We maintain pumping stations and wind turbines along a marshy coast, where a technician can lose half a day to the road for an hour's work. We build our own field equipment and want a design for a single-seat electric tilt-rotor air taxi.

1. Carry one person with tools, 100 kg in all. It must also fly empty, commanded from the ground.
2. Take off and land vertically, and cover 40 km on one charge at a cruise of 180 km/h, with a minute of hover at each end.
3. Weigh no more than 800 kg at take-off, which is the limit of our raised landing pads.
4. Fit our shelters ready to fly, with the propellers stopped in any position: 8 m wide, 7 m deep, 3 m high.
5. Stay in a controlled hover with any one propeller motor stopped.
6. Fly by day in light rain at 0 to 30 °C, up to four times a day, with two hours on the ground between flights.
7. Charge from our existing DC chargers, which give up to 600 V.
8. Keep a battery fire, and its gas, out of the cabin.
9. Let us change batteries and propeller motors at our base without breaking a bonded joint.
10. We'll build two a year. Material, bought parts and shop hours should stay under €400,000 each.
11. Our shop and regular suppliers cover casting, welding, composite lay-up, machining, grinding, heat treatment, sheet and tube work, plastics moulding, forming and printing, woodwork, electronics, surface treatment and painting.

**Design reasoning**

**What the hover asks for**

I budget 562 kg empty, so 662 kg at take-off. Adding up the pieces in sheet aluminium gives me nearer 618 kg, an estimate until we weigh one, so I size the lift for 718 kg, or 7.0 kN.

Four large propellers would be the simplest layout, but with one stopped the other three can't balance the aircraft. I take eight, in pairs on four booms under a high wing. All eight could tilt. At an assumed lift-to-drag ratio of 7, though, cruise needs only 7.0/7 = 1 kN, which the front four give easily. So the front four tilt, and the rear four only lift. The rear ones have two blades, which the inverters park along the booms in cruise.

The front propellers are 1.5 m across and the rear ones 1.4 m. With booms at 1.23 and 2.85 m from the centreline, neighbouring front discs clear each other by 120 mm, and the rear discs clear the wing's trailing edge by 100 mm. The outermost blade tips make the aircraft 7.2 m wide, wider than its 7 m wing.

Each front propeller carries about 960 N in hover and each rear one 800 N. With a figure of merit of 0.78 that takes 18.3 kW and 14.9 kW, or 133 kW for all eight. At 2300 rpm the front motor gives 76 N m. One direct-drive outer-rotor motor, rated 93 N m with 127 N m peak, therefore serves all eight places while all of them run. At its peak a front propeller gives about 1.47 kN, and at full speed a rear one gives 1.35 kN.

Twelve modules of 166 V and 15 Ah hold 29.9 kWh. Forty kilometres against 1 kN, at 70% drive efficiency, takes 15.9 kWh, and two minutes of hover, at 90% from cells to shafts, 4.9 kWh. Some 30% is left. Three modules in series make a pack with 138 cells in series, which is 580 V when full and so within the chargers' 600 V.

**Turning a nacelle**

The propeller shaft's axis crosses the tilt pivot, so thrust puts no torque on the drive. What remains is weight: about 22 kg centred 0.27 m out, or 58 N m with the nacelle level. The air's push on the propeller in transition comes on top, and is still to be measured.

An actuator on the pivot itself would run through one of the nacelle's legs. I put it across the boom 230 mm behind, and a crank, a coupler and a horn of equal 65 mm radius form a parallelogram. The crank swings 45° to each side of its lowest point, so the coupler's lever is 46 mm at both ends of travel. At the drive's 300 N m peak the coupler carries 6.5 kN, and its rod ends are good for 14 kN.

A 1.25 N m motor through a 160:1 strain wave gearhead gives 150 N m at 75% efficiency, and the gearhead is rated at 178 N m. A 2 N m brake on the motor shaft holds 320 N m at the crank without power. An encoder reads the pivot itself, and steel posts stop the leg 1.5° beyond each end.

**Blades that serve both flights**

At three-quarter radius the front blade is twisted about 11.5°, which suits hover. At 180 km/h and 2600 rpm the air arrives there at 18°, so a fixed blade would windmill. The pitch therefore moves from -4° to 26°. A servo under the motor pushes a rod through the hollow shaft to a bronze crosshead. The 20 N m for a hub, on a lever of 27 mm at worst, needs 740 N of the servo's 1200 N. The rod travels 14.5 mm of the servo's 16 mm stroke.

Carbon blades would be lighter and stronger, but moulds for both hands would serve two aircraft a year. The price aim settles on maple, routed from both sides. A blade of 0.43 kg centred at 0.30 m pulls 9.6 kN at full speed. Its shank is potted in a hardened steel grip, where the glue sees 1.2 MPa, and a lag screw runs along its axis so that no hole crosses the wood. With the grip's own pull, four M6 screws carry about 12 kN into the pitch arm and its needle thrust bearing, 150 MPa in each. At radius 330 mm, where the blade is 104 by 15 mm, about 105 N m bends it at full thrust. With the pull that makes some 50 MPa, against some 100 MPa for maple in bending. Fatigue there needs a test.

**A wing without moulds**

The same price aim rules out carbon shells and a tapered wing. With a constant 950 mm chord, the 0.6 mm aluminium skins are laser-cut flat and rolled, with no form tool. The wing's area of 6.65 m² asks for a lift coefficient of 0.69 at 180 km/h.

The main spar is an extruded 6061 tube, 80 by 130 by 4 mm. With all eight propellers at full thrust, each boom lifts 2.8 kN. That makes 10.4 kN m at the root, of which the main spar takes 91%: 163 MPa, before the booms' own weight relieves it. Aircraft practice asks 1.5 times that stress, 245 MPa, of an alloy sure of 260. A 3 mm wall would save 6 kg, but at 206 MPa it would need 309. The margin is still thin, and gusts in cruise are still to be worked out.

Each boom hangs from four M10 screws into bushes through the spars. Its spine is an 80 by 100 by 2 mm tube. A front propeller at 1.47 kN, 1.065 m ahead of the main spar, stresses it to about 100 MPa across the bolt holes.

Forming blocks are needed for the fuselage and boom shells, their straps, the canopy arch, the roof webs, the door, the windows and the fin. The shells are 0.8 mm thick at the cabin, and 0.6 mm at the tail cone and booms. Frames are laser-cut and bonded in. Fairings, cowls and tips are printed in nylon, because two sets a year don't repay a mould; the longer ones are split to suit the printer. The wing tips let radio through, so the receivers and data links stand there.

The main legs are tapered leaves of 7075, 30 mm thick. Standing, each carries 2.9 kN on a 620 mm lever, which gives 108 MPa at the end of the gear beam.

The elevator at full deflection needs about 1531 Pa × 2.21 m × 0.16² m² × 0.3 = 26 N m. Its servo gives 20 N m steadily and 40 N m at peak.

**Keeping 30 kWh away from the pilot**

Three packs stand behind the seat and one in the nose. With all four behind, the empty aircraft's centre of gravity would move about 150 mm aft, to only 100 mm ahead of the main wheels. The seat is close to the centre, so a pilot shifts it by only some 40 mm.

Screwed firewalls close the bays, and each pack's burst vent blows overboard through a steel hose. I leave out liquid cooling: the cells should warm by about 25 °C in a flight, to 55 °C on a 30 °C day. Whether they cool enough in two hours inside closed bays is still to be worked out; if not, the packs need forced cooling.

Each inverter has its own fused feed through the wing ribs. That matters because the aircraft can't hover with both propellers of an outer boom stopped. The front motors' leads hang in a loop under the tilt pivot, and tilting slackens them.

We build each boom on the bench. The cabin goes together from the inside out: keels, frames, packs, controls and seat, then the shells. The wing is pinned on, and the booms come last. For service the boom shells and cowls unscrew. A rear pack slides forward into the cabin once the seat, a post and its firewall are off.

**Where it stands against the brief**

The model that follows still lacks the six changes I call for; all hold up its release, and their weight adds to the 718 kg.

1. Payload of 100 kg, or none: lift and balance are sized for both; to be flown. For command from the ground, two data links and three flight computers are drawn; their software and the links' range aren't shown yet. The tools ride in a latched box, 360 by 176 by 190 mm, bolted to the floor behind the seat, so that no loose tool jams the stick. With 15 kg of tools at 9 g, its two M5 screws hold 1.5 kN. Whether your tools fit it is still to be tried.
2. 40 km at 180 km/h: to be tested, since the drag is assumed.
3. Take-off mass: not yet shown. It is 662 kg by budget and 718 kg by my count of the pieces, which leaves 82 kg for the changes, whose weight must be added up.
4. Shelter: met, at 7.2 m wide, 6.0 m long and 2.7 m high.
5. One motor stopped: not met, and still to be tested. I estimate 1.13 times the weight with roll and pitch balanced; yaw isn't in that figure and must be worked out. With a front motor stopped, the other three must also give 1.28 kN each. That takes about 104 N m at 2600 rpm, above their rated 93 N m, so the front motors need a higher rating or more cooling.
6. Rain, heat and four flights a day: to be tested. The tilt electronics sit under sealed lids, but the motors are open to their cooling air.
7. Charging: the voltage is met, at 580 V; the plug and the chargers' signals are still to be matched. Putting back 20.8 kWh in two hours takes at least 10.4 kW; whether your chargers give that is a question for you.
8. Battery fire: not met, and still to be tested. Aluminium melts in a cell fire, so the three firewalls and the nose deck are stainless steel, and the firewalls close over the ends of the aluminium rails. The frames round the bays are still aluminium and must be faced with stainless steel. The keels, aluminium tubes that run on from the nose bay under the cabin floor, need a fire stop. How the facings and the stop let the screws and cables through has to be worked out.
9. Exchange: met. Packs and motors are held by screws, and the fire sealant is renewed.
10. Two a year under €400,000: not costed; parts and shop hours must be priced before release. Rolled skins, maple blades and printed fairings serve it.
11. Shop: met; every process is one you have.

Some weak spots remain. Empty, the aircraft tips onto its tail at 10.5°, so it needs a tail stand while people work on it. A folding prop must be built in under the tail cone, since a loose stand gets forgotten. Its length, hinge and latch, and the frame that takes its load, have to be worked out. The elevator has a single servo. It could jam in cruise, so the elevator must be split, with a servo for each half. Whether one half can hold the nose against the other, stuck hard over, is still to be checked. There is 0.94 m between the seat pan and the wing, which is tight for a tall pilot in a helmet. It can't lean back, because the power cables rise into the wing behind his head, so a thinner pan must bring him down until he clears both in a hard landing. The pan is only 0.11 m above the floor now, so a tall pilot must try the new one. The legs need a drop test.

design.py (build123d, millimetres) builds the pieces and their assembly, and ends with product, the parts list, where each made piece names the folder of its shop programs. Its other words: bodies: what moves as one, the first standing still; joins: how the copies of a body hold; joints: a tree, each at 0 in the pose drawn; stops: copies that meet at the end of a range; loops: pins that close a linkage; couples: gears, screws, belts and cables; cables: drawn only; order: each copy with the way it comes from, and how far; show: about six seconds of the product at work; yearly: how many are made in a year; spec: the ratings, loads, sizes and flows of such a product; drives: what moves each axis; tools: tool points with their payload; balances: it walks, flies, swims or balances; tolerances: datums, sizes and fits that matter, by piece. Part 1 of 6:

FILE: design.py
"""X runs along the span toward the left wing, y aft from the nose, z up from the floor."""
import functools
import math
from collections import defaultdict, namedtuple

from build123d import *


# ---------------------------------------------------------------- main sizes
SPAN, LENGTH = 7000, 6000
BOOM_X = (-2850, -1230, 1230, 2850)
PIVOT_Y, BOOM_Z = 870, 1578
TILT_RANGE, PITCH_RANGE = (0, 90), (-4, 26)
FRONT_RADIUS, REAR_RADIUS = 750, 700
FRONT_AZIMUTH, REAR_AZIMUTH = (100, 70, 106, 40), (75, 30, 120, 80)
BOND = 0.12  # glue line
BREAK = 0.5  # lead-in on turned edges; the cut edges of the skins are deburred by hand before painting
STOCK_PLAY = 0.8  # room for the tolerance of extruded tube, filled with adhesive

# Fuselage stations: y, half width, bottom, top, fullness above and below the widest line
FUSELAGE_ROWS = [
    (0, 0, 712, 712, 2.1, 2.1), (100, 128, 587, 865, 2.3, 2.3), (300, 238, 495, 1026, 2.7, 2.6),
    (600, 332, 466, 1220, 3.3, 2.9), (900, 378, 450, 1405, 3.8, 3.2), (1250, 402, 436, 1615, 4.1, 3.2),
    (1600, 415, 428, 1762, 4.3, 3.2), (1900, 422, 426, 1792, 4.3, 3.2), (2300, 420, 466, 1752, 4.0, 3.1),
    (2700, 392, 622, 1690, 3.5, 2.9), (3100, 325, 855, 1650, 3.0, 2.7), (3600, 232, 1085, 1608, 2.6, 2.5),
    (4400, 148, 1225, 1548, 2.4, 2.4), (5400, 96, 1268, 1485, 2.3, 2.3), (5900, 52, 1312, 1430, 2.2, 2.2)]
WIDEST = 0.36  # height of the widest line, as a share of the depth
NOSE_JOINT, CONE_JOINT, TAIL_JOINT = 100, 2801, 5850  # the shells end in printed caps
CABIN_SKIN, THIN_SKIN, PANE, COVER = 0.8, 0.6, 2, 2
# Frames and ribs are filleted to the skins with adhesive; only the glue line is drawn
SEAM, PAST, SCREEN_PANE, GLAZING_BED = 2, 30, 3.2, 2
CONE_INSET = CABIN_SKIN - THIN_SKIN  # cabin and tail cone are flush on the inside
# Straps inside the shells' joints. Along the seams: from, to, 1 at the crown or -1 at the keel
STRAP, SPLICE_LAP, SEAM_LAP = 1.5, 40, 25
SEAM_STRAPS = {"Nose crown strap": (125, 400, 1), "Nose keel strap": (125, 700, -1), "Cabin keel strap": (780, 2250, -1),
               "Tail crown strap": (2730, 5215, 1), "Tail keel strap": (2375, 4940, -1)}
POD, POD_SIZE = (140, 660, 430), (96, 120)  # blister under the nose: x, y, underside; width, length
# Outlines seen from the side: y, z, corner radius
CANOPY = [(400, 1292, 0), (1405, 1148, 55), (1572, 1450, 300), (1695, 1645, 110), (1520, 1765, 0), (400, 1765, 0)]
WINDSCREEN_TOP = [(1566, 1400, 0), (1562, 1590, 170), (1330, 1712, 0)]
SIDE_WINDOW = [(1605, 1115, 60), (2330, 1105, 150), (2335, 1480, 45), (1745, 1485, 70)]
DOOR = [(1592, 700, 70), (2358, 700, 70), (2358, 1560, 70), (1592, 1560, 70)]  # on the left side
# The fillet between cabin and wing, from the middle of the roof round the leading edge and aft under the wing:
# y and angle of its edge on the cabin; x of its edge on the wing, and how far round from the leading edge
ROOT_FILLET = [(1554, 90, 0, 130), (1555, 74, 135, 128), (1568, 61, 255, 98), (1602, 53, 345, 55), (1640, 48.3, 405, 22), (1662, 44.3, 438, -4),
               (1680, 41.2, 451, -52), (1735, 39.9, 452, -118), (1830, 39.4, 452, -210), (1960, 39.4, 452, -335), (2110, 40.1, 450, -484),
               (2270, 42, 436, -644), (2430, 46, 388, -804), (2592, 55, 275, -966)]
FILLET_JOINTS = (185, 1870, 2225, 2580)  # x of its first joint, y of the others and of its end; split to suit the printer
SCREEN_BOX, WINDOW_BOX = (1125, 1580), (1608, 2346, 1085, 1498)  # panes lap behind their openings
DOOR_HINGE, DOOR_SWING = (436, 1588, 760, 1060), 55  # x, y, lower and upper knuckle
LATCH, DOOR_CHECK = (2322, 935), (200, 1800)  # y and z; x and y on the floor

# Inside of the fuselage
FRAME_Y = {"Nose frame": 270, "Strut frame": 800, "Cabin hoop": 1585, "Bulkhead": 2368, "Pack frame": 2800,
           "Cone frame": 3600, "Fin frame": 4350, "Stabiliser frame": 4912, "Rudder frame": 5270, "Tail frame": 5490}
FRAME, PLATE, SURFACE_RIB, CONSOLE_SHEET = 2, 3, 8, 4
PACK_WIDTH, PACK_LENGTH, PACK_HEIGHT, PACK_FLANGE, RAIL = 240, 394, 232, 26, (25, 25, 2)
KEEL_X, KEEL_Z, KEEL = (PACK_WIDTH + PACK_FLANGE) / 2, 615, (30, 50, 2)
FLOOR_Z, FLOOR_WIDTH, TRAY_Z = KEEL_Z + KEEL[1] / 2, 420, 910
NOSE_DECK_Z, NOSE_DECK, DECK_SEAL = 1100, 1.5, (402, 12, 10)  # the seal: where it begins, width, height
# Three packs stand behind the seat; the fourth, on the keels in the nose, brings the weight under the propellers' centre of lift
PACK_Y, NOSE_PACK_Y, PACK_DECKS = 2400, 672, {900: {"left": 150, "right": -150}, 1200: {"upper": 0}}  # height: x of each pack
MODULE, MODULE_Y = (226, 104, 216), (126, 231, 336)
BOARD, BOARD_HOLES, TRAY_HEIGHT = (90, 60, 1.6), (80, 50), 10
# Sockets on the boards, at pin 1, with y as the board is laid out
PLUGS = {"supply": (28, -24), "stop": (-12, -24), "sensors": (-30, 24), "bus out": (36, -6), "precharge": (10, 24),
         "contactor 1": (-22, -24), "contactor 2": (-32, -24), "thermistors": (-32, 24), "current sensor": (-12, 24), "cell monitors": (-40, 4),
         "motor": (-28, -24.5), "brake": (-12, -25), "Hall sensors": (-32, 24), "encoder": (-12, 24), "pitch servo": (36.5, -10), "inverters": (36.5, 4)}
SEAT_Y, CONSOLE_Y = 1800, 1200

# Landing gear
TRACK, MAIN_Y, STRUT_Y, TRAIL = 1810, 2310, 740, 26  # the nose wheel castors, and trails behind its strut
MAIN_TYRE, NOSE_TYRE, WHEEL_HUB, AXLE = (260, 85), (220, 65), 75, 20
# A main leg is a leaf: width and thickness at the root, width at the axle, its bow and the radii of bow and knee
LEG, LEG_TIP, LEG_Z, LEG_X, LEG_BOW, LEG_BEND = (110, 30), 58, 535, 810, 43, (470, 255)
LEG_BOLT_X, GEAR_BEAM, CABIN_POST = (70, 260), (80, 40), (20, 20)
STRUT, STRUT_Z, FORK, STRUT_FLANGE = (60, 2), (238, 638), (80, 6), 8
MAIN_COVER, COVER_FLOOR = (143, 80), 45  # radius and half width; room for the tyres to give
# Nose wheel cover and strut fairing, from the strut's axis: height, half width, rear and front end, fullness ahead and behind
NOSE_COVER_ROWS = [(COVER_FLOOR, 58, -142, 108, 2.4, 2.4), (80, 70, -160, 134, 2.4, 2.4), (120, 74, -167, 143, 2.4, 2.4), (165, 72, -162, 135, 2.4, 2.4),
                   (205, 64, -146, 112, 2.4, 2.4), (240, 53, -124, 76, 2.4, 2.3), (266, 40, -106, 46, 2.2, 2), (285, 35, -102, 36, 2.1, 1.8)]

# Wing and tail. A half aerofoil runs from the leading edge as flat, radius, turn
WING_Y, WING_Z, CHORD, WING_ROOT, WING_TIP = 1650, 1690, 950, 460, 170
WING_UPPER = [(2, 36, 48), (2, 120, 24), (2, 600, 18), (2, 1500, 15)]
WING_LOWER = [(2, 36, 55), (2, 130, 35)]
SPARS = {"Main spar": (285, 80, 130, 4), "Rear spar": (580, 40, 80, 2)}  # chord place, width, height, wall
SPAR_END, RIB_X, ROOT_RIB_X, ROOT_RIB = 3000, (459, 850, 1159, 1299, 2779, 2919), 200, 6
WING_PIN, WING_PIN_Z = 16, 1645
AILERON_X, AILERON_HINGE, AILERON_NOSE = (1400, 2680), 770, 25
SERVO_HATCH = (604, 716, 1330, 1560)  # under each aileron servo: along the chord, along the span
WIRE_WAY = (440, 48, 140, 56)  # chord place, height, length, width
# Sheet that closes the wing box. Spar caps lie between the ribs, by length: where each begins along the span
CAP_SHEET, CAP_LEG, NOSE_LAP, TRAILING_WEB, COVE_WEB, WEB_FLANGE = 0.8, 24, 40, 890, 738, 18
CAP_BAYS = {245: (210,), 300: (856,), 380: (-190, 465), 560: (1475, 2080)}
STAB_Y, STAB_Z, STAB_CHORD, STAB_SPAN, STAB_ROOT = 4780, 1345, 520, 2690, 90
STAB_HALF = [(1, 12, 60), (1, 60, 20), (1, 800, 15.5)]
STAB_SPAR, ELEVATOR_X, ELEVATOR_HINGE, ELEVATOR_NOSE = (150, 30, 50, 2), (150, 1255), 360, 16
FIN_ROWS = [(1440, 4270, 46), (2660, 4997, 32)]  # z, leading edge, half thickness
FIN_TOP, FIN_POST, RUDDER_Y, RUDDER_Z, RUDDER_CHORD, RUDDER_NOSE = 2705, 5284, 5300, (1505, 2630), 200, 25
FIN_SPAR, FIN_BOLT_Z, DECK_Z = (36, 40, 3), (1315, 1465), 1346
FIN_RIB_Z = {"Lower": 1600, "Second": 1850, "Middle": 2100, "Upper": 2370}
# Sheet that closes the tail's boxes. In the stabiliser: length between two ribs, flange, chord place of the cove
STAB_BAY, TAIL_FLANGE, STAB_COVE = 550, 20, 336
FIN_NOSE_Z, FIN_NOSE_LAP, FIN_CHANNEL_Z = 1575, 45, 1510  # where the fin's nose strip and its channel begin
STAB_SADDLE, STAB_ROOT_RIB, SADDLE_SCREWS, ELEVATOR_RIB_X = 8, 4, [(x, 0) for x in (115, 280, 410)], 24
TORQUE_TUBE, PUSHROD, HORN, SERVO, SERVO_SCREWS = (16, 2), 110, 17, (70, 40, 78), (56, 26)
SURFACE_GAP, RIB_TAIL, EDGE_WEDGE = 1.3, 3, (5, 1)  # the wedge in a trailing edge: thickness in front and behind
TAIL_HATCHES, TAIL_HATCH = {"Elevator": 5040, "Rudder": 5398}, (150, 16)  # under each servo: y; length, height above the belly

# Booms, measured from the tilt pivot: y, half width, bottom, top, fullness above and below
BALL, CHIN, CHIN_END = 128, 78, 42
BOOM_ROWS = [
    (0, BALL, -BALL, BALL, 2, 2), (150, 128, -130, 126, 2.1, 2.1), (320, 126, -130, 119, 2.4, 2.4),
    (470, 117, -122, 108, 2.5, 2.5), (620, 109, -112, 100, 2.5, 2.6), (800, 106, -103, 108, 2.5, 2.7),
    (1000, 104, -97, 140, 2.5, 2.7), (1300, 101, -92, 150, 2.5, 2.7), (1600, 98, -88, 116, 2.6, 2.7),
    (1850, 98, -88, 88, 2.7, 2.7), (2150, 106, -96, 82, 2.9, 2.7), (2450, 124, -108, 86, 3.1, 2.7),
    (2620, 120, -101, 84, 3.0, 2.6), (2740, 96, -76, 70, 2.6, 2.4)]
BOOM_END, SADDLE_GAP = 130, 2.6
# The shells swell out of the boom's sides behind each air inlet: where a swell begins, its crest, where it ends, how far out
SWELLS = [(314, 364, 524, 17), (550, 660, 952, 54)]
MOUTHS = {"Slit": (337, 2, 20, 104, 9), "Intake": (595, 6, 64, 92, 20)}  # in the front of each swell: y, z, length, height, corner radius
DUCTS, DUCT_WALL = {"Slit": (322, 420, 104, 30), "Intake": (556, 745, 101, 50)}, 2  # behind each mouth: from, to, x of its floor, length of its outlet
INLET, INLET_FLOOR = (205, 312, 42), (124, 113)  # sunk ramp ahead of the slit: from, to, half height; x of its floor at each end
HOOD = (135, 450, 42, 143)  # from, to, half width, top
# Straps under the shells' seams: from, to, 1 at the crown or -1 at the keel, and y of their screws
BOOM_STRAPS = {"Boom keel strap": (130, 2700, -1, range(250, 2700, 470)), "Boom crown strap": (1760, 2410, 1, (1880, 2200))}
BOOM_STRAP, BOOM_LAP = 1.2, 16
SPINE, SPINE_Y, FORMER_Y = (80, 100, 2), (320, 2590), (530, 960, 1700, 2300)
POST_X, INVERTER, INVERTER_Y = 22, (190, 86, 48), (760, 2020)
REAR_Y, REAR_MOUNT = 2530, 89

# Tilt drive
CHEEK, CHEEK_BOLTS = 8, [(y, z) for y in (345, 445) for z in (-28, 28)]
TILT_LEG, TILT_LEG_X, LEG_TOP, LEG_HALF, LEG_WAIST, HORN_HALF = 12, 58, 48, 32, 26, 14
PIVOT_PIN, PIVOT_BEARING, PIVOT_BALL = 20, (17, 30, 10), 14  # the ball is wider than its outer ring
ACTUATOR_Y, CRANK, CRANK_ANGLE = 230, 65, 225
GEAR_RATIO, GEAR_FLANGE, GEAR_CIRCLE, GEAR_PILOT, OUTPUT_CIRCLE, GEAR_REAR_CIRCLE = 160, 138, 125, 113, 56, 96
STOP_POST, STOP_ARM, OVERTRAVEL, BRAKE_CIRCLE = 22, 62, 1.5, 60
ROD_END_X = -79

FRONT_MOUNT, MOTOR_PLATE, MOUNT_CIRCLE, PROP_CIRCLE, SPIGOT = 177, (184, 10), 160, 75, 40
BELL_D, BELL_Z, BELL_TOP = 266, (12, 105), 99
STACK_Z, STATOR_D, MAGNET_D, SLOTS, POLES = (24, 72), (184, 236), (238, 258), 24, 22
MOTOR_BEARING, BEARING_Z = (30, 62, 16), (28, 64)
COWL_D, COWL_SCREWS, BROW = 244, (-50, 50), (3, 78)  # the step over the chin: how far proud, top

BLADE_Z, SPINNER_D, SPINNER_HEIGHT, SPINNER_SCREW_Z = 230, 242, 295, 76
AIR_GAP = 5  # under the spinner, where the bell throws out the cooling air
HUB_Z, HUB_FLATS, HUB_POCKET, HUB_FLOOR, BOLT_PHASE = (-42, 34), (94, 72), (59, 65), 8, 30
GRIP_D, GRIP_CUP, GRIP_R = 45, 52, (51, 122)
SHANK, SHANK_R, SHANK_STEP, LAG_SCREW = (39, 47), 63, 97.5, (8, 70)  # the shank is thickest where it leaves the grip
NEEDLE_BEARING, THRUST_BEARING = (52, 12), (65, (4, 3, 1))  # outside, width; outside, and its washer, cage and washer going outward
PITCH_ARM, PITCH_PIN, PITCH_DRAWN, ARM_THICK = 28, 8, -5, 10
# Blade stations: radius, chord, thickness, twist, taper toward the trailing edge
BLADE_ROWS = [(126, 46.6, 46.6, 30, 0), (150, 52, 42, 30, 0.1), (190, 84, 30, 29, 0.4), (240, 108, 22, 26, 0.5),
              (330, 104, 15, 20, 0.5), (450, 90, 12, 15, 0.5), (580, 72, 9, 11, 0.5), (690, 54, 7, 9, 0.5),
              (FRONT_RADIUS, 34, 5, 8, 0.4)]
PROP_ROWS = [(0, 130, 68, 0, 0), (50, 128, 62, 5, 0.1), (110, 122, 36, 14, 0.35), (190, 124, 23, 18, 0.5),
             (300, 128, 18, 18, 0.5), (430, 124, 15, 18, 0.5), (560, 106, 12, 17.5, 0.5), (650, 82, 9, 16, 0.5),
             (REAR_RADIUS, 50, 6, 15, 0.4)]  # chord and twist are sized for 1.35 kN at full speed
PROP_THICK, FRONT_RPM, REAR_RPM = 48, 2600, 3000

# ---------------------------------------------------------------- materials and the list of pieces
AL5052, AL6061, AL7075 = "aluminium 5052-H32", "aluminium 6061-T6", "aluminium 7075-T6"
STEEL, MILD, STAINLESS = "alloy steel 42CrMo4", "mild steel S235", "stainless steel 303"
WHITE, BLUE, BLACK, METAL, TINT = "#f4f2ec paint", "#1c1260 paint", "#141414 paint", "aluminium", "#24221e plastic"
SIDE, ACROSS, FLIP = Plane.YZ.location, Plane.XZ.location, Rot(180, 0, 0)
PIECES, MAKERS = {}, {}


def listed(name, **entry):
    def enter(maker):
        PIECES[name], MAKERS[name] = entry, functools.cache(maker)
        return MAKERS[name]
    return enter


def made(name, material, finish, **more):
    return listed(name, folder=name.lower().replace(" ", "_"), material=material, finish=finish, **more)


def bought(name, what, finish, grams, material="steel", **more):
    return listed(name, bought=what, material=material, finish=finish, grams=grams, **more)


# ---------------------------------------------------------------- modelling helpers
UP, DOWN = (0, 0, 1), (0, 0, -1)
BASE = (Align.CENTER, Align.CENTER, Align.MIN)
PITCHES = {3: 0.5, 4: 0.7, 5: 0.8, 6: 1, 8: 1.25, 10: 1.5, 12: 1.75, 16: 2}
Hole = namedtuple("Hole", "at along d depth tap sink ream", defaults=(0, 0, False))
Turned = namedtuple("Turned", "start outside inside", defaults=((),))


def polar(radius, angle):
    return radius * math.cos(math.radians(angle)), radius * math.sin(math.radians(angle))


def circle_of(diameter, count, first=0):
    return [polar(diameter / 2, first + 360 * k / count) for k in range(count)]


def corners(width, height, x=0, y=0):
    return [(x + i * width / 2, y + j * height / 2) for i in (-1, 1) for j in (-1, 1)]


def drilled(spots, z, d, depth, along=DOWN, **more):
    return [Hole((x, y, z), along, d, depth, **more) for x, y in spots]


def ring(points):
    """A face through (radius, z) points, to be revolved about z."""
    return Face(Wire.make_polygon([(r, 0, z) for r, z in points]))


def bores(holes):
    """The room that drills, taps and countersinks leave. tap is the thread's depth, d then its size."""
    rooms = []
    for hole in holes:
        r = hole.d / 2
        core = r - PITCHES[hole.d] / 2 if 0 < hole.tap < hole.depth else r
        mouth = [(hole.sink / 2, 0), (r, hole.sink / 2 - r)] if hole.sink else [(r, 0)]
        thread = [(r, hole.tap), (core, hole.tap)] if core < r else []
        section = ring([(0, 0), *mouth, *thread, (core, hole.depth), (0, hole.depth + 0.6 * core)])
        rooms.append(Solid.revolve(section, 360, Axis.Z).moved(Plane(hole.at, z_dir=hole.along).location))
    return rooms


def threads(holes):
    return [{"male": False, "d": h.d, "pitch": PITCHES[h.d], "from": list(h.at),
             "to": list(Vector(h.at) + Vector(h.along) * h.tap)} for h in holes if h.tap]


def male(d, start, end, pitch=None):
    return [{"male": True, "d": d, "pitch": pitch or PITCHES[d], "from": [0, 0, start], "to": [0, 0, end]}]


def contour(start, steps, way):
    """(radius, z) along steps of (diameter, end), with each edge broken; way is 1 outside and -1 in a bore."""
    points = []
    for k, (d, end) in enumerate(steps):
        r = d / 2
        rise = [way * (d - steps[j][0]) / 2 if 0 <= j < len(steps) else 2 for j in (k - 1, k + 1)]
        first, last = (BREAK if d and step > BREAK else 0 for step in rise)
        points += [(r - way * first, start), (r, start + first)] if first else [(r, start)]
        points += [(r, end - last), (r - way * last, end)] if last else [(r, end)]
        start = end
    return points


def section(shape):
    """The half section of a turned piece."""
    bore = shape.inside or [(0, shape.outside[-1][1])]
    points = contour(shape.start, shape.outside, 1) + contour(shape.start, bore, -1)[::-1]
    return ring([p for k, p in enumerate(points) if p != points[k - 1]])


def turned(shape, holes=()):
    with BuildPart() as piece:
        revolve(section(shape), Axis.Z)
        if holes:
            add(bores(holes), mode=Mode.SUBTRACT)
    return piece.part


def across_corners(flats):
    return flats / math.cos(math.radians(30))


def from_hexagon(shape, flats, holes=()):
    """A piece turned from hexagon bar, whose largest step keeps the bar's flats for a spanner."""
    with BuildPart() as piece:
        add(turned(shape, holes))
        with BuildSketch(Plane.XY.offset(shape.start)):
            RegularPolygon(flats / 2, 6, major_radius=False)
        extrude(amount=shape.outside[-1][1] - shape.start, mode=Mode.INTERSECT)
    return piece.part


def bush(bore, outside, length, start=0):
    return turned(Turned(start, [(outside, start + length)], [(bore, start + length)]))


def half_ellipsoid(radius, height):
    stretch = Matrix([[radius, 0, 0, 0], [0, radius, 0, 0], [0, 0, height, 0], [0, 0, 0, 1]])
    return Solid.make_sphere(1).rotate(Axis.Z, 270).transform_geometry(stretch) & slab(z=(0, 2 * height))


def rounded(points):
    """A face through (x, y, corner radius) points."""
    with BuildSketch() as sketch:
        Polygon(*[p[:2] for p in points], align=None)
        for x, y, radius in points:
            if radius:
                fillet(sketch.vertices().sort_by_distance((x, y, 0))[0], radius)
    return upward(sketch.face())


def upward(face):
    return face if face.normal_at().Z > 0 else -face


def belt(circles):
    """The outline of a belt laid anticlockwise round (x, y, radius) circles."""
    leave, arrive = [], []
    for (x, y, r), (u, v, s) in zip(circles, circles[1:] + circles[:1]):
        angle = math.degrees(math.atan2(v - y, u - x) - math.acos((r - s) / math.hypot(u - x, v - y)))
        leave.append(angle)
        arrive.append((Vector(x, y) + Vector(polar(r, angle)), Vector(u, v) + Vector(polar(s, angle))))
    edges = [Edge.make_line(*pair) for pair in arrive]
    for k, (x, y, r) in enumerate(circles):
        middle = leave[k - 1] + (leave[k] - leave[k - 1]) % 360 / 2
        edges.append(Edge.make_three_point_arc(arrive[k - 1][1], Vector(x, y) + Vector(polar(r, middle)), arrive[k][0]))
    return upward(Face(Wire(edges)))


def plate(outline, thickness, cut=(), holes=()):
    """A flat piece: its outline, (x, y, diameter) or faces cut out of it, and holes that are drilled afterwards."""
    with BuildPart() as piece:
        with BuildSketch():
            add(outline)
            for opening in cut:
                if isinstance(opening, tuple):
                    with Locations(opening[:2]):
                        Circle(opening[2] / 2, mode=Mode.SUBTRACT)
                else:
                    add(opening, mode=Mode.SUBTRACT)
        extrude(amount=thickness)
        if holes:
            add(bores(holes), mode=Mode.SUBTRACT)
    return piece.part


def window(x, y, width, height, radius=0):
    a, b, c, d = corners(width, height, x, y)
    return rounded([(*p, radius) for p in (a, c, d, b)])


def tube_seat(x, y, width, height):
    """A window that lies close on two sides of a tube and leaves STOCK_PLAY at the other two."""
    more = STOCK_PLAY + 0.1
    return window(x + more / 2 - 0.1, y + more / 2 - 0.1, width + more, height + more)


def disc(diameter):
    return Face(Wire.make_circle(diameter / 2))


def box_tube(size, length, holes=()):
    width, height, wall = size
    with BuildPart() as piece:
        with BuildSketch():
            Rectangle(width, height)
            Rectangle(width - 2 * wall, height - 2 * wall, mode=Mode.SUBTRACT)
        extrude(amount=length)
        if holes:
            add(bores(holes), mode=Mode.SUBTRACT)
    return piece.part


def round_tube(size, length, holes=()):
    return plate(disc(size[0]), length, [(0, 0, size[0] - 2 * size[1])], holes)


def through(outline, start=-1000, end=1000):
    """An outline seen from the side, drawn out along x."""
    return Solid.extrude(outline.moved(Pos(start, 0, 0) * SIDE), (end - start, 0, 0))


def slab(x=(-4000, 4000), y=(-4000, 7000), z=(-4000, 4000)):
    return Solid.make_box(x[1] - x[0], y[1] - y[0], z[1] - z[0], Plane((x[0], y[0], z[0])))


def mirrored(shape, plane=Plane.YZ):
    with BuildPart() as piece:
        add(shape)
        mirror(about=plane, mode=Mode.REPLACE)
    return piece.part


def smooth(places, rows):
    """A natural cubic spline through rows of sizes."""
    count, step, columns = len(places), [b - a for a, b in zip(places, places[1:])], []
    for values in zip(*rows):
        carry, bend = [0] * count, [0] * count
        for i in range(1, count - 1):
            pivot = 2 * (step[i - 1] + step[i]) - step[i - 1] * carry[i - 1]
            kink = (values[i + 1] - values[i]) / step[i] - (values[i] - values[i - 1]) / step[i - 1]
            carry[i], bend[i] = step[i] / pivot, (6 * kink - step[i - 1] * bend[i - 1]) / pivot
        for i in range(count - 2, 0, -1):
            bend[i] -= carry[i] * bend[i + 1]
        columns.append((values, bend))

    def at(place):
        i = min(max(sum(p <= place for p in places) - 1, 0), count - 2)
        b = (place - places[i]) / step[i]
        a = 1 - b
        return [a * v[i] + b * v[i + 1] + ((a ** 3 - a) * m[i] + (b ** 3 - b) * m[i + 1]) * step[i] ** 2 / 6 for v, m in columns]
    return at


class Hull:
    """A smooth body along y, symmetric about x = 0. Its sections are superellipses; angle runs from the keel to the crown."""
    ARCS, STEPS = 4, 6

    def __init__(self, rows, spacing, widest=None, power=1):
        self.power, self.widest, self.spacing = power, widest, spacing
        self.sizes = smooth([r[0] ** power for r in rows], [r[1:] for r in rows])

    def surface(self, y, angle):
        half, bottom, top, above, below = self.sizes(y ** self.power)
        mid = bottom + self.widest * (top - bottom) if self.widest else 0
        c, s = polar(1, angle)
        full, high = (above, top - mid) if s > 0 else (below, mid - bottom)
        reach = (abs(c) ** full + abs(s) ** full) ** (-1 / full)
        return Vector(half * c * reach, y, mid + high * s * reach)

    def normal(self, y, angle):
        along = self.surface(y + 0.1, angle) - self.surface(y - 0.1, angle)
        return along.cross(self.surface(y, angle + 0.1) - self.surface(y, angle - 0.1)).normalized()

    def point(self, y, angle, inset=0):
        """The point of the section at y that lies inset under the surface."""
        at, spot = y, self.surface(y, angle)
        for _ in range(4 if inset else 0):
            spot = self.surface(at, angle) - self.normal(at, angle) * inset
            at += y - spot.Y
        return Vector(0 if abs(angle) == 90 else spot.X, y, spot.Z)

    def angle_at(self, y, z, inset=0):
        low, high = -90, 90
        for _ in range(22):
            angle = (low + high) / 2
            low, high = (angle, high) if self.point(y, angle, inset).Z < z else (low, angle)
        return angle

    def across(self, y, z, inset=0):
        """The half width at a height."""
        return self.point(y, self.angle_at(y, z, inset), inset).X

    def beside_seam(self, x, y, way):
        """The angle of the surface at x, near the crown if way is 1 and near the keel if -1."""
        half, _, _, above, below = self.sizes(y ** self.power)
        full = above if way > 0 else below
        return way * math.degrees(math.atan2((1 - (x / half) ** full) ** (1 / full), x / half))

    def over_seam(self, y, way, lap, inset):
        """A line across the seam."""
        side = [self.point(y, self.beside_seam(lap * k / 3, y, way) if k else 90 * way, inset) for k in range(4)]
        return Edge.make_spline([Vector(-p.X, p.Y, p.Z) for p in side[:0:-1]] + side, parameters=list(range(7)))

    def strap(self, start, end, way, lap, inset, wall):
        """A strip under both sides of a seam, trimmed square."""
        wires = []
        for y in self.stations(start, end):
            outer, inner = (self.over_seam(y, way, lap, d) for d in (inset, inset + wall))
            wires.append(Wire([outer, Edge.make_line(outer @ 1, inner @ 1), inner, Edge.make_line(inner @ 0, outer @ 0)]))
        return Solid.make_loft(wires) & slab((1 - lap, lap - 1))

    def strap_notch(self, y, thickness, way, lap, inset, width):
        """Cut from a frame where a strap passes."""
        z = way * min(way * self.point(at, self.beside_seam(lap, at, way), inset).Z for at in (y, y + thickness))
        return window(0, z + way * 20, width, 40 + 2 * BOND)

    def crown(self, x, y):
        """The height of the upper surface."""
        half, bottom, top, above, _ = self.sizes(y ** self.power)
        mid = bottom + self.widest * (top - bottom)
        return mid + (top - mid) * (1 - abs(x / half) ** above) ** (1 / above)

    def arcs(self, point):
        step, edges = 180 / self.ARCS / self.STEPS, []
        for k in range(self.ARCS):
            angles = [-90 + (k * self.STEPS + i) * step for i in range(self.STEPS + 1)]
            ways = [(point(a + 0.5) - point(a - 0.5)) * step for a in (angles[0], angles[-1])]
            edges.append(Edge.make_spline([point(a) for a in angles], ways, parameters=list(range(self.STEPS + 1)), scale=False))
        return edges

    def stations(self, start, end, past=0):
        a, b = start ** self.power, end ** self.power
        count = max(round((b - a) / self.spacing), 4)
        extra = [[start - past], [end + past]] if past else [[], []]
        return extra[0] + [(a + (b - a) * k / count) ** (1 / self.power) for k in range(count + 1)] + extra[1]

    def skin(self, start, end, wall, inset=0, past=PAST):
        """The half shell on the +x side, lofted a little past its ends and trimmed back by a glue line."""
        wires = []
        for y in self.stations(start, end, past):
            outer, inner = (self.arcs(functools.partial(self.point, y, inset=d)) for d in (inset, inset + wall))
            wires.append(Wire([*outer, Edge.make_line(outer[-1] @ 1, inner[-1] @ 1), *inner[::-1], Edge.make_line(inner[0] @ 0, outer[0] @ 0)]))
        return Solid.make_loft(wires) & slab((BOND, SPAN), (start + BOND, end - BOND))

    def half(self, start, end, inset=0, past=0, skirt=20):
        """The solid half on the +x side, carried on a little across the middle."""
        wires = []
        for y in self.stations(start, end, past):
            side = self.arcs(functools.partial(self.point, y, inset=inset))
            top, keel = side[-1] @ 1, side[0] @ 0
            back = [top, top - Vector(skirt, 0, 0), keel - Vector(skirt, 0, 0), keel]
            wires.append(Wire([*side, *(Edge.make_line(a, b) for a, b in zip(back, back[1:]))]))
        return Solid.make_loft(wires)

    def loop(self, point):
        side = self.arcs(point)
        return Wire([*side, *(edge.mirror(Plane.YZ) for edge in side[::-1])])

    def solid(self, start, end, inset=0, past=0):
        return Solid.make_loft([self.loop(functools.partial(self.point, y, inset=inset)) for y in self.stations(start, end, past)])

    def frame(self, y, thickness, inset):
        """The outline, as x and z, of a flat frame that fits under the skin from y on."""
        def point(angle):
            outward = Vector(polar(1, angle)[0], 0, polar(1, angle)[1])
            spot = min((self.point(at, angle, inset) for at in (y, y + thickness)), key=outward.dot)
            return Vector(spot.X, spot.Z)
        return upward(Face(self.loop(point)))


class SwollenHull(Hull):
    """A hull whose sides swell out smoothly; its sections stand closer together there."""
    CLOSEST, GROWTH = 11, 0.1

    def __init__(self, rows, spacing, swells):
        super().__init__(rows, spacing)
        self.swells, plain = swells, self.sizes
        self.sizes = lambda y: [plain(y)[0] + self.swell(y), *plain(y)[1:]]

    def swell(self, y):
        return sum(high * math.sin(math.pi / 2 * min((y - start) / (crest - start), (end - y) / (end - crest))) ** 2
                   for start, crest, end, high in self.swells if start < y < end)

    def stations(self, start, end, past=0):
        places = [start - past]
        while places[-1] < end + past:
            away = max(self.swells[0][0] - 30 - places[-1], places[-1] - self.swells[-1][1] - 20, 0)
            places.append(places[-1] + round(min(self.CLOSEST + self.GROWTH * away, self.spacing)))
        return places


FUSELAGE = Hull(FUSELAGE_ROWS, 1.6, WIDEST, power=0.5)
BOOM, BOOM_SKIN = Hull(BOOM_ROWS, 75), SwollenHull(BOOM_ROWS, 75, SWELLS)


class Strip:
    """The outside of a rolled or folded sheet, seen along its bends: runs of flat, radius and turn, then a last flat.
    way is 1 if it turns left, -1 if right; a negative turn goes the other way."""

    def __init__(self, start, heading, way, runs, last=None, until=None):
        self.start, self.heading, self.way, self.runs, self.last = Vector(start), heading, way, runs, 1
        flat = self.edges()[-1]
        self.last = last or (until - (flat @ 0).X) / (flat % 0).X

    def edges(self, inset=0):
        heading, edges = self.heading, []
        at = self.start + Vector(polar(inset, heading + 90 * self.way))
        for flat, radius, turn in [*self.runs, (self.last, 0, 0)]:
            edges.append(Edge.make_line(at, at := at + Vector(polar(flat, heading))))
            if turn:
                side, r = math.copysign(90, turn) * self.way, radius - inset * math.copysign(1, turn)
                centre = at + Vector(polar(r, heading + side))
                spots = [centre - Vector(polar(r, heading + side + self.way * turn * share)) for share in (0.5, 1)]
                edges.append(Edge.make_three_point_arc(at, *spots))
                at, heading = spots[1], heading + self.way * turn
        return edges

    def sheet(self, thickness):
        outer, inner = self.edges(), self.edges(thickness)
        ends = [Edge.make_line(outer[0] @ 0, inner[0] @ 0), Edge.make_line(outer[-1] @ 1, inner[-1] @ 1)]
        return upward(Face(Wire([*outer, ends[1], *inner[::-1], ends[0]])))


def aerofoil(upper, lower, inset=0, until=None):
    """The room between two strips, up to a place along the chord."""
    top, bottom = upper.edges(inset), lower.edges(inset)
    for side in (top, bottom):
        start, way = side[-1] @ 0, side[-1] % 0
        side[-1] = Edge.make_line(start, start + way * (((until or (side[-1] @ 1).X) - start.X) / way.X))
    return upward(Face(Wire([*top, Edge.make_line(top[-1] @ 1, bottom[-1] @ 1), *bottom[::-1]])))


def rolled(strip, thickness, length, cut=()):
    with BuildPart() as piece:
        extrude(strip.sheet(thickness), length, dir=UP)
        if cut:
            add(list(cut), mode=Mode.SUBTRACT)
    return piece.part


# ---------------------------------------------------------------- standard parts
CAP_HEAD = {3: 5.5, 4: 7, 5: 8.5, 6: 10, 8: 13, 10: 16, 12: 18}
NUT = {6: (10, 5.2, 7), 8: (13, 6.8, 9.2), 10: (16, 8.4, 11.4), 12: (18, 10.8, 14.4), 16: (24, 14.8, 19.6)}
PAN_HEAD = {2.9: (5.5, 2.4), 4.2: (8, 3.5)}


def headed(d, outline, socket):
    with BuildPart() as piece:
        revolve(ring(outline), Axis.Z)
        with BuildSketch(Plane.XY.offset(max(z for r, z in outline))):
            RegularPolygon(socket / 2, 6, major_radius=False)
        extrude(amount=-0.5 * d, mode=Mode.SUBTRACT)
    return piece.part


def standard(name, what, maker):
    if name not in PIECES:
        listed(name, bought=what)(maker)
    return name


def cap_screw(d, length):
    r, head = d / 2, CAP_HEAD[d] / 2
    outline = [(0, -length), (r - 0.4, -length), (r, 0.4 - length), (r, 0), (head, 0), (head, 0.9 * d), (head - 0.1 * d, d), (0, d)]
    return standard(f"Screw M{d}x{length}", f"ISO4762 M{d}x{length}", lambda: headed(d, outline, 0.8 * d))


def sunk_screw(d, length):
    r, head = d / 2, 1.12 * d
    outline = [(0, -length), (r - 0.4, -length), (r, 0.4 - length), (r, r - head), (head, 0), (0, 0)]
    return standard(f"Countersunk screw M{d}x{length}", f"ISO10642 M{d}x{length}", lambda: headed(d, outline, 0.65 * d))


def button_screw(d, length):
    r, head = d / 2, 0.95 * d
    outline = [(0, -length), (r - 0.4, -length), (r, 0.4 - length), (r, 0), (head, 0), (head, 0.08 * d), (0.75 * d, 0.34 * d), (0.4 * d, 0.55 * d), (0, 0.55 * d)]
    return standard(f"Button screw M{d}x{length}", f"ISO7380 M{d}x{length}", lambda: headed(d, outline, 0.62 * d))


def tapping_screw(d, length):
    r, (head, high) = d / 2, PAN_HEAD[d]
    outline = [(0, -length), (0.2 * r, -length), (r, 0.8 * d - length), (r, 0), (head / 2, 0), (head / 2, 0.58 * high), (0.33 * head, high), (0, high)]
    return standard(f"Tapping screw {d}x{length}", f"TAPPING {d}x{length}", lambda: headed(d, outline, 0.6 * d))


def wood_screw(d, length):
    outline = [(0, -length), (0.04 * d, -length), (d / 2, 1.2 * d - length), (d / 2, -d / 2), (d, 0), (0, 0)]
    return standard(f"Wood screw {d}x{length}", f"WOOD {d}x{length}", lambda: headed(d, outline, 0.6 * d))


def nut(d, flats, high, collar=0):
    with BuildPart() as piece:
        with BuildSketch():
            RegularPolygon(flats / 2, 6, major_radius=False)
        extrude(amount=high)
        if collar:
            Cylinder(0.46 * flats, collar, align=BASE)
        Cylinder(d / 2, 2 * high, align=BASE, mode=Mode.SUBTRACT)
    return piece.part


def lock_nut(d):
    return standard(f"Lock nut M{d}", f"ISO7040 M{d}", lambda: nut(d, *NUT[d]))


def panel_nut(name, d, pitch):
    thread = {"male": False, "d": d, "pitch": pitch, "from": [0, 0, 0], "to": [0, 0, 5]}
    bought(name, f"panel nut M{d} x {pitch}", "nickel", 12, "brass", threads=[thread])(lambda: nut(d, d + 6, 5))


RIVET_NUTS = {4: (6, 9, 12), 6: (9, 12, 16)}  # hole, countersunk head, length


def rivet_nut(d):
    hole, head, length = RIVET_NUTS[d]
    outline = [(d / 2, 0), (head / 2, 0), (hole / 2, (hole - head) / 2), (hole / 2, -length), (d / 2, -length)]
    if (name := f"Rivet nut M{d}") not in PIECES:
        bought(name, f"knurled blind rivet nut M{d}, countersunk head, sheet 1.5-3.5", "zinc steel", round(d * d / 10, 1),
               threads=threads([Hole((0, 0, -length / 2), DOWN, d, length / 2, length / 2)]))(lambda: Solid.revolve(ring(outline), 360, Axis.Z))
    return name


def rivet_hole(d, at, along):
    return Hole(at, along, RIVET_NUTS[d][0], 4, sink=RIVET_NUTS[d][1])


GROMMETS = {12: 8, 20: 15, 25: 19, 30: 24, 35: 28, 40: 32}  # hole: bore


def grommet(hole, panel):
    shape = Turned(-panel - 2.2, [(hole + 3.5, -panel), (hole, 0), (hole + 7, 2.2)], [(GROMMETS[hole], 2.2)])
    if (name := f"Grommet {hole}x{panel:g}") not in PIECES:
        what = f"push-in rubber grommet for a {hole} mm hole, {hole} x {GROMMETS[hole]}, {panel:g} mm panel"
        bought(name, what, "black rubber", round(0.15 * hole, 1), "rubber")(lambda: turned(shape))
    return name


CLINCH_HOLE = 5.4
standard("Clinch nut M4", "CLINCH M4", lambda: Solid.revolve(ring([(2, -0.9), (CLINCH_HOLE / 2, -0.9), (CLINCH_HOLE / 2, 0), (3.95, 0), (3.95, 2), (2, 2)]), 360, Axis.Z))


def dowel(d, length):
    return standard(f"Dowel {d}x{length}", f"ISO2338 {d}x{length}", lambda: turned(Turned(0, [(d, length)])))


def bearing(name, what, size, grams):
    """A sealed ball bearing as two pieces; the balls go with the outer ring."""
    bore, outside, width = size
    parting = bore + 0.32 * (outside - bore)
    bought(f"{name} inner ring", what, "steel", round(0.3 * grams))(lambda: bush(bore, parting, width))
    bought(f"{name} outer ring", what, "steel", round(0.7 * grams))(lambda: bush(parting + 0.1, outside, width))


bearing("Motor bearing", "sealed angular contact ball bearing 7206, 30 x 62 x 16", MOTOR_BEARING, 200)
bearing("Actuator bearing", "BEARING 6001", (12, 28, 8), 22)
bearing("Pitch bearing", "BEARING 6000", (10, 26, 8), 19)
SPHERICAL, BALL_OVER = "maintenance-free spherical plain bearing GE 17 C, 17 x 30 x 14", (PIVOT_BALL - PIVOT_BEARING[2]) / 2
bought("Pivot bearing outer ring", SPHERICAL, "steel", 22)(lambda: bush(25, *PIVOT_BEARING[1:]))
bought("Pivot bearing inner ring", SPHERICAL, "chrome", 19)(
    lambda: turned(Turned(-BALL_OVER, [(21, 0), (24.9, PIVOT_BEARING[2]), (21, PIVOT_BALL - BALL_OVER)], [(PIVOT_BEARING[0], PIVOT_BALL - BALL_OVER)])))
standard("Jam nut M10", "ISO4035 M10", lambda: nut(10, 16, 5))
bought("Shim ring", "shim ring DIN 988, 8 x 14 x 1.5", "steel", 1.2)(lambda: plate(disc(14), 1.5, [(0, 0, 8.1)]))
standard("Washer M5", "ISO7089 M5", lambda: plate(disc(10), 1, [(0, 0, 5.3)]))
standard("Washer M10", "ISO7089 M10", lambda: plate(disc(20), 2, [(0, 0, 10.5)]))
standard("Washer M16", "ISO7089 M16", lambda: plate(disc(30), 3, [(0, 0, 17)]))
standard("Coupler rod", "ROD M10x180", lambda: turned(Turned(-180, [(10, 0)])))
bought("Pivot washer", "large washer ISO7093 M8, 24 x 2", "zinc steel", 6)(lambda: plate(disc(24), 2, [(0, 0, 8.4)]))
bought("Grip bearing", "drawn cup needle bearing HK4512, 45 x 52 x 12", "steel", 33)(lambda: bush(GRIP_D + 0.03, *NEEDLE_BEARING))
bought("Wing shim", "shim ring DIN 988, 16 x 22 x 1, picked to fit", "steel", 1.4)(lambda: plate(disc(22), 1, [(0, 0, 16.1)]))
THRUST = "needle thrust bearing AXK 4565 with washers LS and AS, 45 x 65 x 8"
THRUST_PARTS = {"Thrust bearing shaft washer": 52, "Thrust bearing needles": 20, "Thrust bearing housing washer": 13}  # grams
for (part_name, part_grams), part_thick, part_start in zip(THRUST_PARTS.items(), THRUST_BEARING[1], (0, 4, 7)):
    bought(part_name, THRUST, "ground steel", part_grams, "bearing steel 100Cr6")(
        functools.partial(lambda t, z: plate(disc(THRUST_BEARING[0]), t, [(0, 0, GRIP_D + 0.08)]).moved(Pos(0, 0, z)), part_thick, part_start))


@bought("Hinge bush", "flanged composite bush 16 x 18 x 12, flange 24", "bronze", 6)
def make_hinge_bush():
    with BuildPart() as piece:
        revolve(ring([(8.03, -11), (9, -11), (9, 0), (12, 0), (12, 1), (8.03, 1)]), Axis.Z)
    return piece.part


SHOULDER_D = 8  # shoulder diameter, h8
SHOULDER_L = 10  # shoulder length, +0.25 / 0
SHOULDER_M = 6  # thread, major diameter
SHOULDER_PITCH = 1  # thread pitch
SHOULDER_B = 11  # thread length below the shoulder, neck included
SHOULDER_NECK = 4.6  # neck diameter between thread and shoulder
SHOULDER_NECKW = 2.6  # neck length, without thread
SHOULDER_RELIEF = 2  # grinding relief under the head, where the shoulder doesn't guide
SHOULDER_HEAD = 13  # head diameter
SHOULDER_K = 5.5  # head height
SHOULDER_HEX = 4  # hexagon socket, across flats
SHOULDER_SOCKET = 3.3  # socket depth


def make_shoulder_screw():
    down = (Align.CENTER, Align.CENTER, Align.MAX)
    with BuildPart() as screw:
        with Locations((0, 0, SHOULDER_L + SHOULDER_K)):
            Cylinder(SHOULDER_HEAD / 2, SHOULDER_K, align=down)
        chamfer(screw.edges().group_by(Axis.Z)[-1], 0.04 * SHOULDER_HEAD)
        with BuildSketch(Plane.XY.offset(SHOULDER_L + SHOULDER_K)):
            RegularPolygon(SHOULDER_HEX / 2, 6, major_radius=False)
        extrude(amount=-SHOULDER_SOCKET, mode=Mode.SUBTRACT)
        with Locations((0, 0, SHOULDER_L)):
            Cylinder(0.47 * SHOULDER_D, SHOULDER_RELIEF, align=down)
        with Locations((0, 0, SHOULDER_L - SHOULDER_RELIEF)):
            Cylinder(SHOULDER_D / 2, SHOULDER_L - SHOULDER_RELIEF, align=down)  # the ground shoulder
        chamfer(screw.edges().group_by(Axis.Z)[0], 0.03 * SHOULDER_D)
        Cylinder(SHOULDER_NECK / 2, SHOULDER_NECKW, align=down)
        with Locations((0, 0, -SHOULDER_NECKW)):
            Cylinder(SHOULDER_M / 2, SHOULDER_B - SHOULDER_NECKW, align=down)  # the thread, at its major diameter
        chamfer(screw.edges().group_by(Axis.Z)[0], 0.6 * SHOULDER_PITCH)
    return screw.part


ROD_END_D = 10  # bore in the ball (H7)
ROD_END_TH = 10  # thread
ROD_END_B = 14  # ball width
ROD_END_C = 10.5  # eye width
ROD_END_HEAD = 26  # eye diameter
ROD_END_BALL = 19.05  # ball diameter
ROD_END_H = 43  # ball's centre to the end of the shank
ROD_END_TL = 20  # thread length
ROD_END_NECK = 15  # shank diameter
ROD_END_AF = 17  # hexagon across flats
ROD_END_HEX = 6.5  # hexagon length


def make_rod_end_body():
    with BuildPart() as body:
        with Locations(Location((0, 0, 0), (90, 0, 0))):
            Cylinder(ROD_END_HEAD / 2, ROD_END_C)
        chamfer(body.edges().filter_by(GeomType.CIRCLE), ROD_END_C * 0.1)
        with Locations((0, 0, -ROD_END_H)):
            Cylinder(ROD_END_NECK / 2, ROD_END_H - ROD_END_BALL / 4 - ROD_END_HEAD / 4, align=(Align.CENTER, Align.CENTER, Align.MIN))
        with BuildSketch(Plane.XY.offset(-ROD_END_H)):
            RegularPolygon(ROD_END_AF / 2, 6, major_radius=False)
        extrude(amount=ROD_END_HEX)
        with Locations((0, 0, -ROD_END_H)):
            Cylinder(ROD_END_TH / 2, ROD_END_TL, align=(Align.CENTER, Align.CENTER, Align.MIN), mode=Mode.SUBTRACT)  # tapped
        with Locations(Location((0, ROD_END_C / 2, 0), (90, 0, 0)), Location((0, -ROD_END_C / 2, 0), (90, 0, 0))):
            Cylinder(ROD_END_BALL * 0.35 + ROD_END_HEAD * 0.15, ROD_END_C * 0.1, mode=Mode.SUBTRACT)  # the race lies a little below the eye's faces
        Sphere(ROD_END_BALL / 2 + 0.03, mode=Mode.SUBTRACT)
    return body.part


def make_rod_end_ball():
    with BuildPart() as ball:
        Sphere(ROD_END_BALL / 2)
        Box(ROD_END_BALL, ROD_END_B, ROD_END_BALL, mode=Mode.INTERSECT)
        with Locations(Location((0, 0, 0), (90, 0, 0))):
            Cylinder(ROD_END_D / 2, ROD_END_B, mode=Mode.SUBTRACT)
    return ball.part


bought("Shoulder screw", "shoulder screw 8 x 10, M6, ISO 7379, 12.9", "blackened steel", 11, "alloy steel 12.9",
       threads=male(SHOULDER_M, -SHOULDER_NECKW, -SHOULDER_B))(make_shoulder_screw)
ROD_END = "female rod end M10, right-hand, bore 10, 14 kN"
bought("Rod end body", ROD_END, "zinc steel", 55.1, "zinc steel", threads=threads([Hole((0, 0, -ROD_END_H), UP, ROD_END_TH, ROD_END_TL, ROD_END_TL)]))(make_rod_end_body)
bought("Rod end ball", ROD_END, "chrome", 16.9, "bearing steel")(make_rod_end_ball)


# ---------------------------------------------------------------- propeller motor, eight alike
BEARING_SEAT = MOTOR_BEARING[1] - 0.06  # shrunk on, and still tight at 100 degrees
CARRIER = Turned(0, [(STATOR_D[0] + 6, STACK_Z[0]), (STATOR_D[0] - 0.04, STACK_Z[1] + 1), (78, BEARING_Z[1] + MOTOR_BEARING[2])],
                 [(72.04, 19), (BEARING_SEAT, BEARING_Z[0] + MOTOR_BEARING[2]), (55, BEARING_Z[1]), (BEARING_SEAT, BEARING_Z[1] + MOTOR_BEARING[2])])
CARRIER_HOLES = drilled(circle_of(MOUNT_CIRCLE, 6), 0, 8, 24, UP, tap=19)
PILOTS, PILOT = circle_of(83, 2), (5, 16)  # dowels that centre the motor on its plate
CARRIER_PILOTS = drilled(PILOTS, 0, PILOT[0], 11, UP, ream=True)
BELL = Turned(BELL_Z[0], [(BELL_D, BELL_Z[1])], [(MAGNET_D[1] + 0.04, STACK_Z[1]), (MAGNET_D[1] - 3, BELL_TOP), (SPIGOT, BELL_Z[1])])
BELL_HOLES = drilled(circle_of(PROP_CIRCLE, 6), BELL_Z[1], 9, 8)
BELL_VENTS = (circle_of(168, 6, 30), 56)
# Three flush screws carry the torque from the magnet ring to the bell when the bell has grown with heat
RING_SCREWS = [((*polar(BELL_D / 2, a), sum(STACK_Z) / 2), (*polar(1, a), 0)) for a in (0, 120, 240)]
BELL_RING_HOLES = [Hole(at, tuple(-Vector(way)), 4.5, 6, sink=8.96) for at, way in RING_SCREWS]
RING_HOLES = [Hole(tuple(Vector(at) - Vector(way) * (BELL_D - MAGNET_D[1]) / 2), tuple(-Vector(way)), 4, 4.8, 4.8) for at, way in RING_SCREWS]
SHAFT = Turned(3, [(24.96, 19), (30, 80), (38, BELL_TOP - 11), (92, BELL_TOP), (SPIGOT - 0.03, BELL_Z[1] + 5)], [(14, BELL_Z[1] + 5)])
SHAFT_HOLES = drilled(circle_of(PROP_CIRCLE, 6), BELL_TOP, 8, 14, tap=14)
SHAFT_THREAD = male(30, 19, BEARING_Z[0] + 0.5, 1.5)


def carrier_windows():
    """Six air ways between the spokes, which are the motor's cooling fins."""
    with BuildSketch() as sketch:
        Circle(STATOR_D[0] / 2 - 4)
        Circle(41, mode=Mode.SUBTRACT)
        with PolarLocations(0, 3):
            Rectangle(STATOR_D[0], 8, mode=Mode.SUBTRACT)
        with PolarLocations(MOUNT_CIRCLE / 2, 6):
            Circle(8.5, mode=Mode.SUBTRACT)
        offset(amount=-8.5)
        offset(amount=8.5)
    return sketch.faces()


@made("Stator carrier", AL7075, METAL, threads=threads(CARRIER_HOLES))
def make_stator_carrier():
    with BuildPart() as piece:
        revolve(section(CARRIER), Axis.Z)
        extrude(carrier_windows(), STACK_Z[1] + 3, dir=UP, mode=Mode.SUBTRACT)
        add(bores(CARRIER_HOLES + CARRIER_PILOTS), mode=Mode.SUBTRACT)
    return piece.part


@made("Motor bell", AL7075, BLACK)
def make_motor_bell():
    with BuildPart() as piece:
        revolve(section(BELL), Axis.Z)
        with Locations(*[(x, y, BELL_Z[1]) for x, y in BELL_VENTS[0]]):
            Cylinder(BELL_VENTS[1] / 2, 20, mode=Mode.SUBTRACT)
        add(bores(BELL_HOLES + BELL_RING_HOLES), mode=Mode.SUBTRACT)
    return piece.part


@made("Motor shaft", STEEL, "blackened steel", threads=threads(SHAFT_HOLES) + SHAFT_THREAD)
def make_motor_shaft():
    return turned(SHAFT, SHAFT_HOLES)


MOTOR = "frameless outer-rotor motor 258 x 48, 24 slots, 22 poles, 500 V, 93 N m, 127 peak, 35 kW peak"

@bought("Motor stator", MOTOR, "grey steel", 3070, "laminated silicon steel")
def make_motor_stator():
    with BuildPart() as piece:
        with BuildSketch(Plane.XY.offset(STACK_Z[0])):
            Circle(STATOR_D[0] / 2 + 6)
            with PolarLocations(STATOR_D[0] / 2 + 14, SLOTS):
                Rectangle(20, 11)
            with PolarLocations(STATOR_D[1] / 2 - 1.7, SLOTS):
                Rectangle(2.4, 22)
            Circle(STATOR_D[0] / 2, mode=Mode.SUBTRACT)
        extrude(amount=STACK_Z[1] - STACK_Z[0])
    return piece.part


@bought("Motor winding", MOTOR, "copper", 1850, "copper")
def make_motor_winding():
    with BuildPart() as piece:
        with BuildSketch(Plane.YZ.offset(STATOR_D[0] / 2 + 6.1)) as coil:
            with Locations((0, sum(STACK_Z) / 2)):
                RectangleRounded(24, STACK_Z[1] - STACK_Z[0] + 14, 6)
                Rectangle(11, STACK_Z[1] - STACK_Z[0], mode=Mode.SUBTRACT)
        one = extrude(coil.sketch, 16, mode=Mode.PRIVATE)
        with PolarLocations(0, SLOTS):
            add(one)
        revolve(ring([(102, STACK_Z[0] - 10), (110, STACK_Z[0] - 10), (110, STACK_Z[0] - 6), (102, STACK_Z[0] - 6)]), Axis.Z)  # phase ring
    return piece.part


@bought("Motor magnet ring", MOTOR, "nickel", 2330, "steel ring with samarium-cobalt magnets", threads=threads(RING_HOLES))
def make_motor_magnet_ring():
    with BuildPart() as piece:
        with BuildSketch(Plane.XY.offset(STACK_Z[0])):
            Circle(MAGNET_D[1] / 2)
            Circle(MAGNET_D[1] / 2 - 5, mode=Mode.SUBTRACT)
            with PolarLocations(MAGNET_D[0] / 2 + 3, POLES):
                Rectangle(6, 27)
        extrude(amount=STACK_Z[1] - STACK_Z[0])
        chamfer(piece.edges().filter_by(GeomType.CIRCLE).group_by(SortBy.RADIUS)[-1], BREAK)
        add(bores(RING_HOLES), mode=Mode.SUBTRACT)
    return piece.part


@bought("Shaft nut", "lock nut KMK 6 with locking screw, M30 x 1.5", "blackened steel", 55,
        threads=[{"male": False, "d": 30, "pitch": 1.5, "from": [0, 0, 0], "to": [0, 0, 9]}])
def make_shaft_nut():
    with BuildPart() as piece:
        revolve(ring([(15, 0), (22.5, 0), (22.5, 7), (19, 9), (15, 9)]), Axis.Z)
        with PolarLocations(22.5, 4):
            Box(4, 5, 20, mode=Mode.SUBTRACT)
    return piece.part


RESOLVER = "frameless resolver 72 x 25 x 16, single speed"
bought("Resolver stator", RESOLVER, "copper", 150)(lambda: bush(47, 72, 16, 3))
bought("Resolver rotor", RESOLVER, "grey steel", 70)(lambda: bush(25, 46, 15, 4))

# ---------------------------------------------------------------- motor mounts and tilt drive
REAR_LEG_X = SPINE[0] / 2
SERVO_CIRCLE = 56


def mount_holes(leg_x):
    return drilled(corners(2 * leg_x + TILT_LEG, 2 * LEG_HALF), MOTOR_PLATE[1], 6.6, 12, sink=13.44)


PLATE_PILOTS = drilled(PILOTS, MOTOR_PLATE[1], PILOT[0], MOTOR_PLATE[1] + 2, ream=True)
COWL_ANGLES = [side + a for side in (0, 180) for a in COWL_SCREWS]
FRONT_PLATE_HOLES = (mount_holes(TILT_LEG_X) + PLATE_PILOTS + drilled(circle_of(SERVO_CIRCLE, 4, 45), MOTOR_PLATE[1], 4, 13, tap=13)
                     + [Hole((*polar(MOTOR_PLATE[0] / 2, a), MOTOR_PLATE[1] / 2), (*polar(-1, a), 0), 4, 13, 10) for a in COWL_ANGLES])
REAR_PLATE_HOLES = mount_holes(REAR_LEG_X) + PLATE_PILOTS


def motor_plate(holes):
    vents = [window(0, side * 53, 40, 52, 12) for side in (-1, 1)]
    return plate(disc(MOTOR_PLATE[0]), MOTOR_PLATE[1], [(0, 0, 30), *vents, *[(x, y, 9) for x, y in circle_of(MOUNT_CIRCLE, 6)]], holes)


@made("Front motor plate", AL7075, METAL, threads=threads(FRONT_PLATE_HOLES))
def make_front_motor_plate():
    return motor_plate(FRONT_PLATE_HOLES)


@made("Rear motor plate", AL7075, METAL)
def make_rear_motor_plate():
    return motor_plate(REAR_PLATE_HOLES)


def top_holes(top):
    return [Hole((side * LEG_HALF, top, TILT_LEG / 2), (0, -1, 0), 6, 22, 18) for side in (-1, 1)]


REAR_LEG_HOLES, REAR_LEG_BOLTS = top_holes(REAR_MOUNT - MOTOR_PLATE[1]), [(-28, -10), (28, -10)]


@made("Rear motor leg", AL7075, METAL, threads=threads(REAR_LEG_HOLES))
def make_rear_motor_leg():
    top = REAR_MOUNT - MOTOR_PLATE[1]
    outline = rounded([(-LEG_TOP, -28, 12), (LEG_TOP, -28, 12), (LEG_TOP, top, 2), (-LEG_TOP, top, 2)])
    return plate(outline, TILT_LEG, [(0, 32, 44), *[(x, y, 9) for x, y in REAR_LEG_BOLTS]], REAR_LEG_HOLES)


CRANK_PIN, READER_SCREWS = polar(CRANK, CRANK_ANGLE), [(-10, 38), (10, 38)]
HORN_LEG_HOLES = top_holes(FRONT_MOUNT - MOTOR_PLATE[1]) + drilled([CRANK_PIN], TILT_LEG, 10, 16, tap=16)
STOP_LEG_HOLES = top_holes(FRONT_MOUNT - MOTOR_PLATE[1]) + drilled(READER_SCREWS, TILT_LEG, 3, 14, tap=14)
PIVOT_LIP, PIVOT_SEAT = 26, PIVOT_BEARING[1] - 0.03


def tilt_leg(holes, inward):
    """One side of the nacelle's yoke; the bearing goes in from the face that looks inward, +z if inward is 1."""
    top = FRONT_MOUNT - MOTOR_PLATE[1]
    with BuildSketch() as outline:
        add(rounded([(-LEG_WAIST, 0, 0), (LEG_WAIST, 0, 0), (LEG_WAIST, 80, 40), (LEG_TOP, 135, 20), (LEG_TOP, top, 2),
                     (-LEG_TOP, top, 2), (-LEG_TOP, 135, 20), (-LEG_WAIST, 80, 40)]))
        Circle(LEG_WAIST)
        add(belt([(0, 0, HORN_HALF), (*CRANK_PIN, HORN_HALF)]))
    with BuildPart() as piece:
        add(plate(outline.sketch, TILT_LEG, [(0, 0, PIVOT_LIP), (0, 128, 44), (0, 76, 26)], holes))
        with Locations((0, 0, TILT_LEG if inward > 0 else 0)):
            Cylinder(PIVOT_SEAT / 2, 2 * PIVOT_BEARING[2], mode=Mode.SUBTRACT)
    return piece.part


@made("Horn leg", AL7075, METAL, threads=threads(HORN_LEG_HOLES))
def make_horn_leg():
    return tilt_leg(HORN_LEG_HOLES, 1)


@made("Stop leg", AL7075, METAL, threads=threads(STOP_LEG_HOLES))
def make_stop_leg():
    return tilt_leg(STOP_LEG_HOLES, -1)


def swung(x, y, angle):
    return polar(math.hypot(x, y), math.degrees(math.atan2(y, x)) + angle)


STOPS = [swung(LEG_WAIST + STOP_POST / 2, STOP_ARM, TILT_RANGE[0] - OVERTRAVEL),
         swung(STOP_ARM, HORN_HALF + STOP_POST / 2, CRANK_ANGLE + TILT_RANGE[1] + OVERTRAVEL)]
PIVOT_HOLE = drilled([(0, 0)], CHEEK, PIVOT_PIN, 10, ream=True, sink=21)
STOP_CHEEK_HOLES = PIVOT_HOLE + drilled(STOPS, CHEEK, 10.2, 10)
GEAR_BOLTS = [(ACTUATOR_Y + x, y) for x, y in circle_of(GEAR_CIRCLE, 6)]
DRIVE_CHEEK_HOLES = PIVOT_HOLE + drilled(GEAR_BOLTS, CHEEK, 5, 11, tap=11)


def cheek(opening, holes):
    end = CHEEK_BOLTS[-1][0] + 6
    outline = belt([(0, 0, 26), (ACTUATOR_Y, 0, 76), (end, -32, 16), (end, 32, 16), (ACTUATOR_Y, 0, 76), (*STOPS[0], 14)])
    windows = [(ACTUATOR_Y, 0, opening), window(113, 4, 60, 64, 24), (395, 0, 60)]
    return plate(outline, CHEEK, [*windows, *[(x, y, 9) for x, y in CHEEK_BOLTS]], holes)


@made("Drive cheek", AL7075, METAL, threads=threads(DRIVE_CHEEK_HOLES))
def make_drive_cheek():
    return cheek(GEAR_PILOT + 0.4, DRIVE_CHEEK_HOLES)


@made("Stop cheek", AL7075, METAL)
def make_stop_cheek():
    return cheek(110, STOP_CHEEK_HOLES)


CHEEK_X, BALL_X = SPINE[0] / 2 + CHEEK, (TILT_LEG_X - BALL_OVER, TILT_LEG_X + PIVOT_BALL - BALL_OVER)
PIN_END, JOURNAL, COLLAR_LENGTH = BALL_X[1] - 0.5, PIVOT_BEARING[0] - 0.02, BALL_X[0] - CHEEK_X
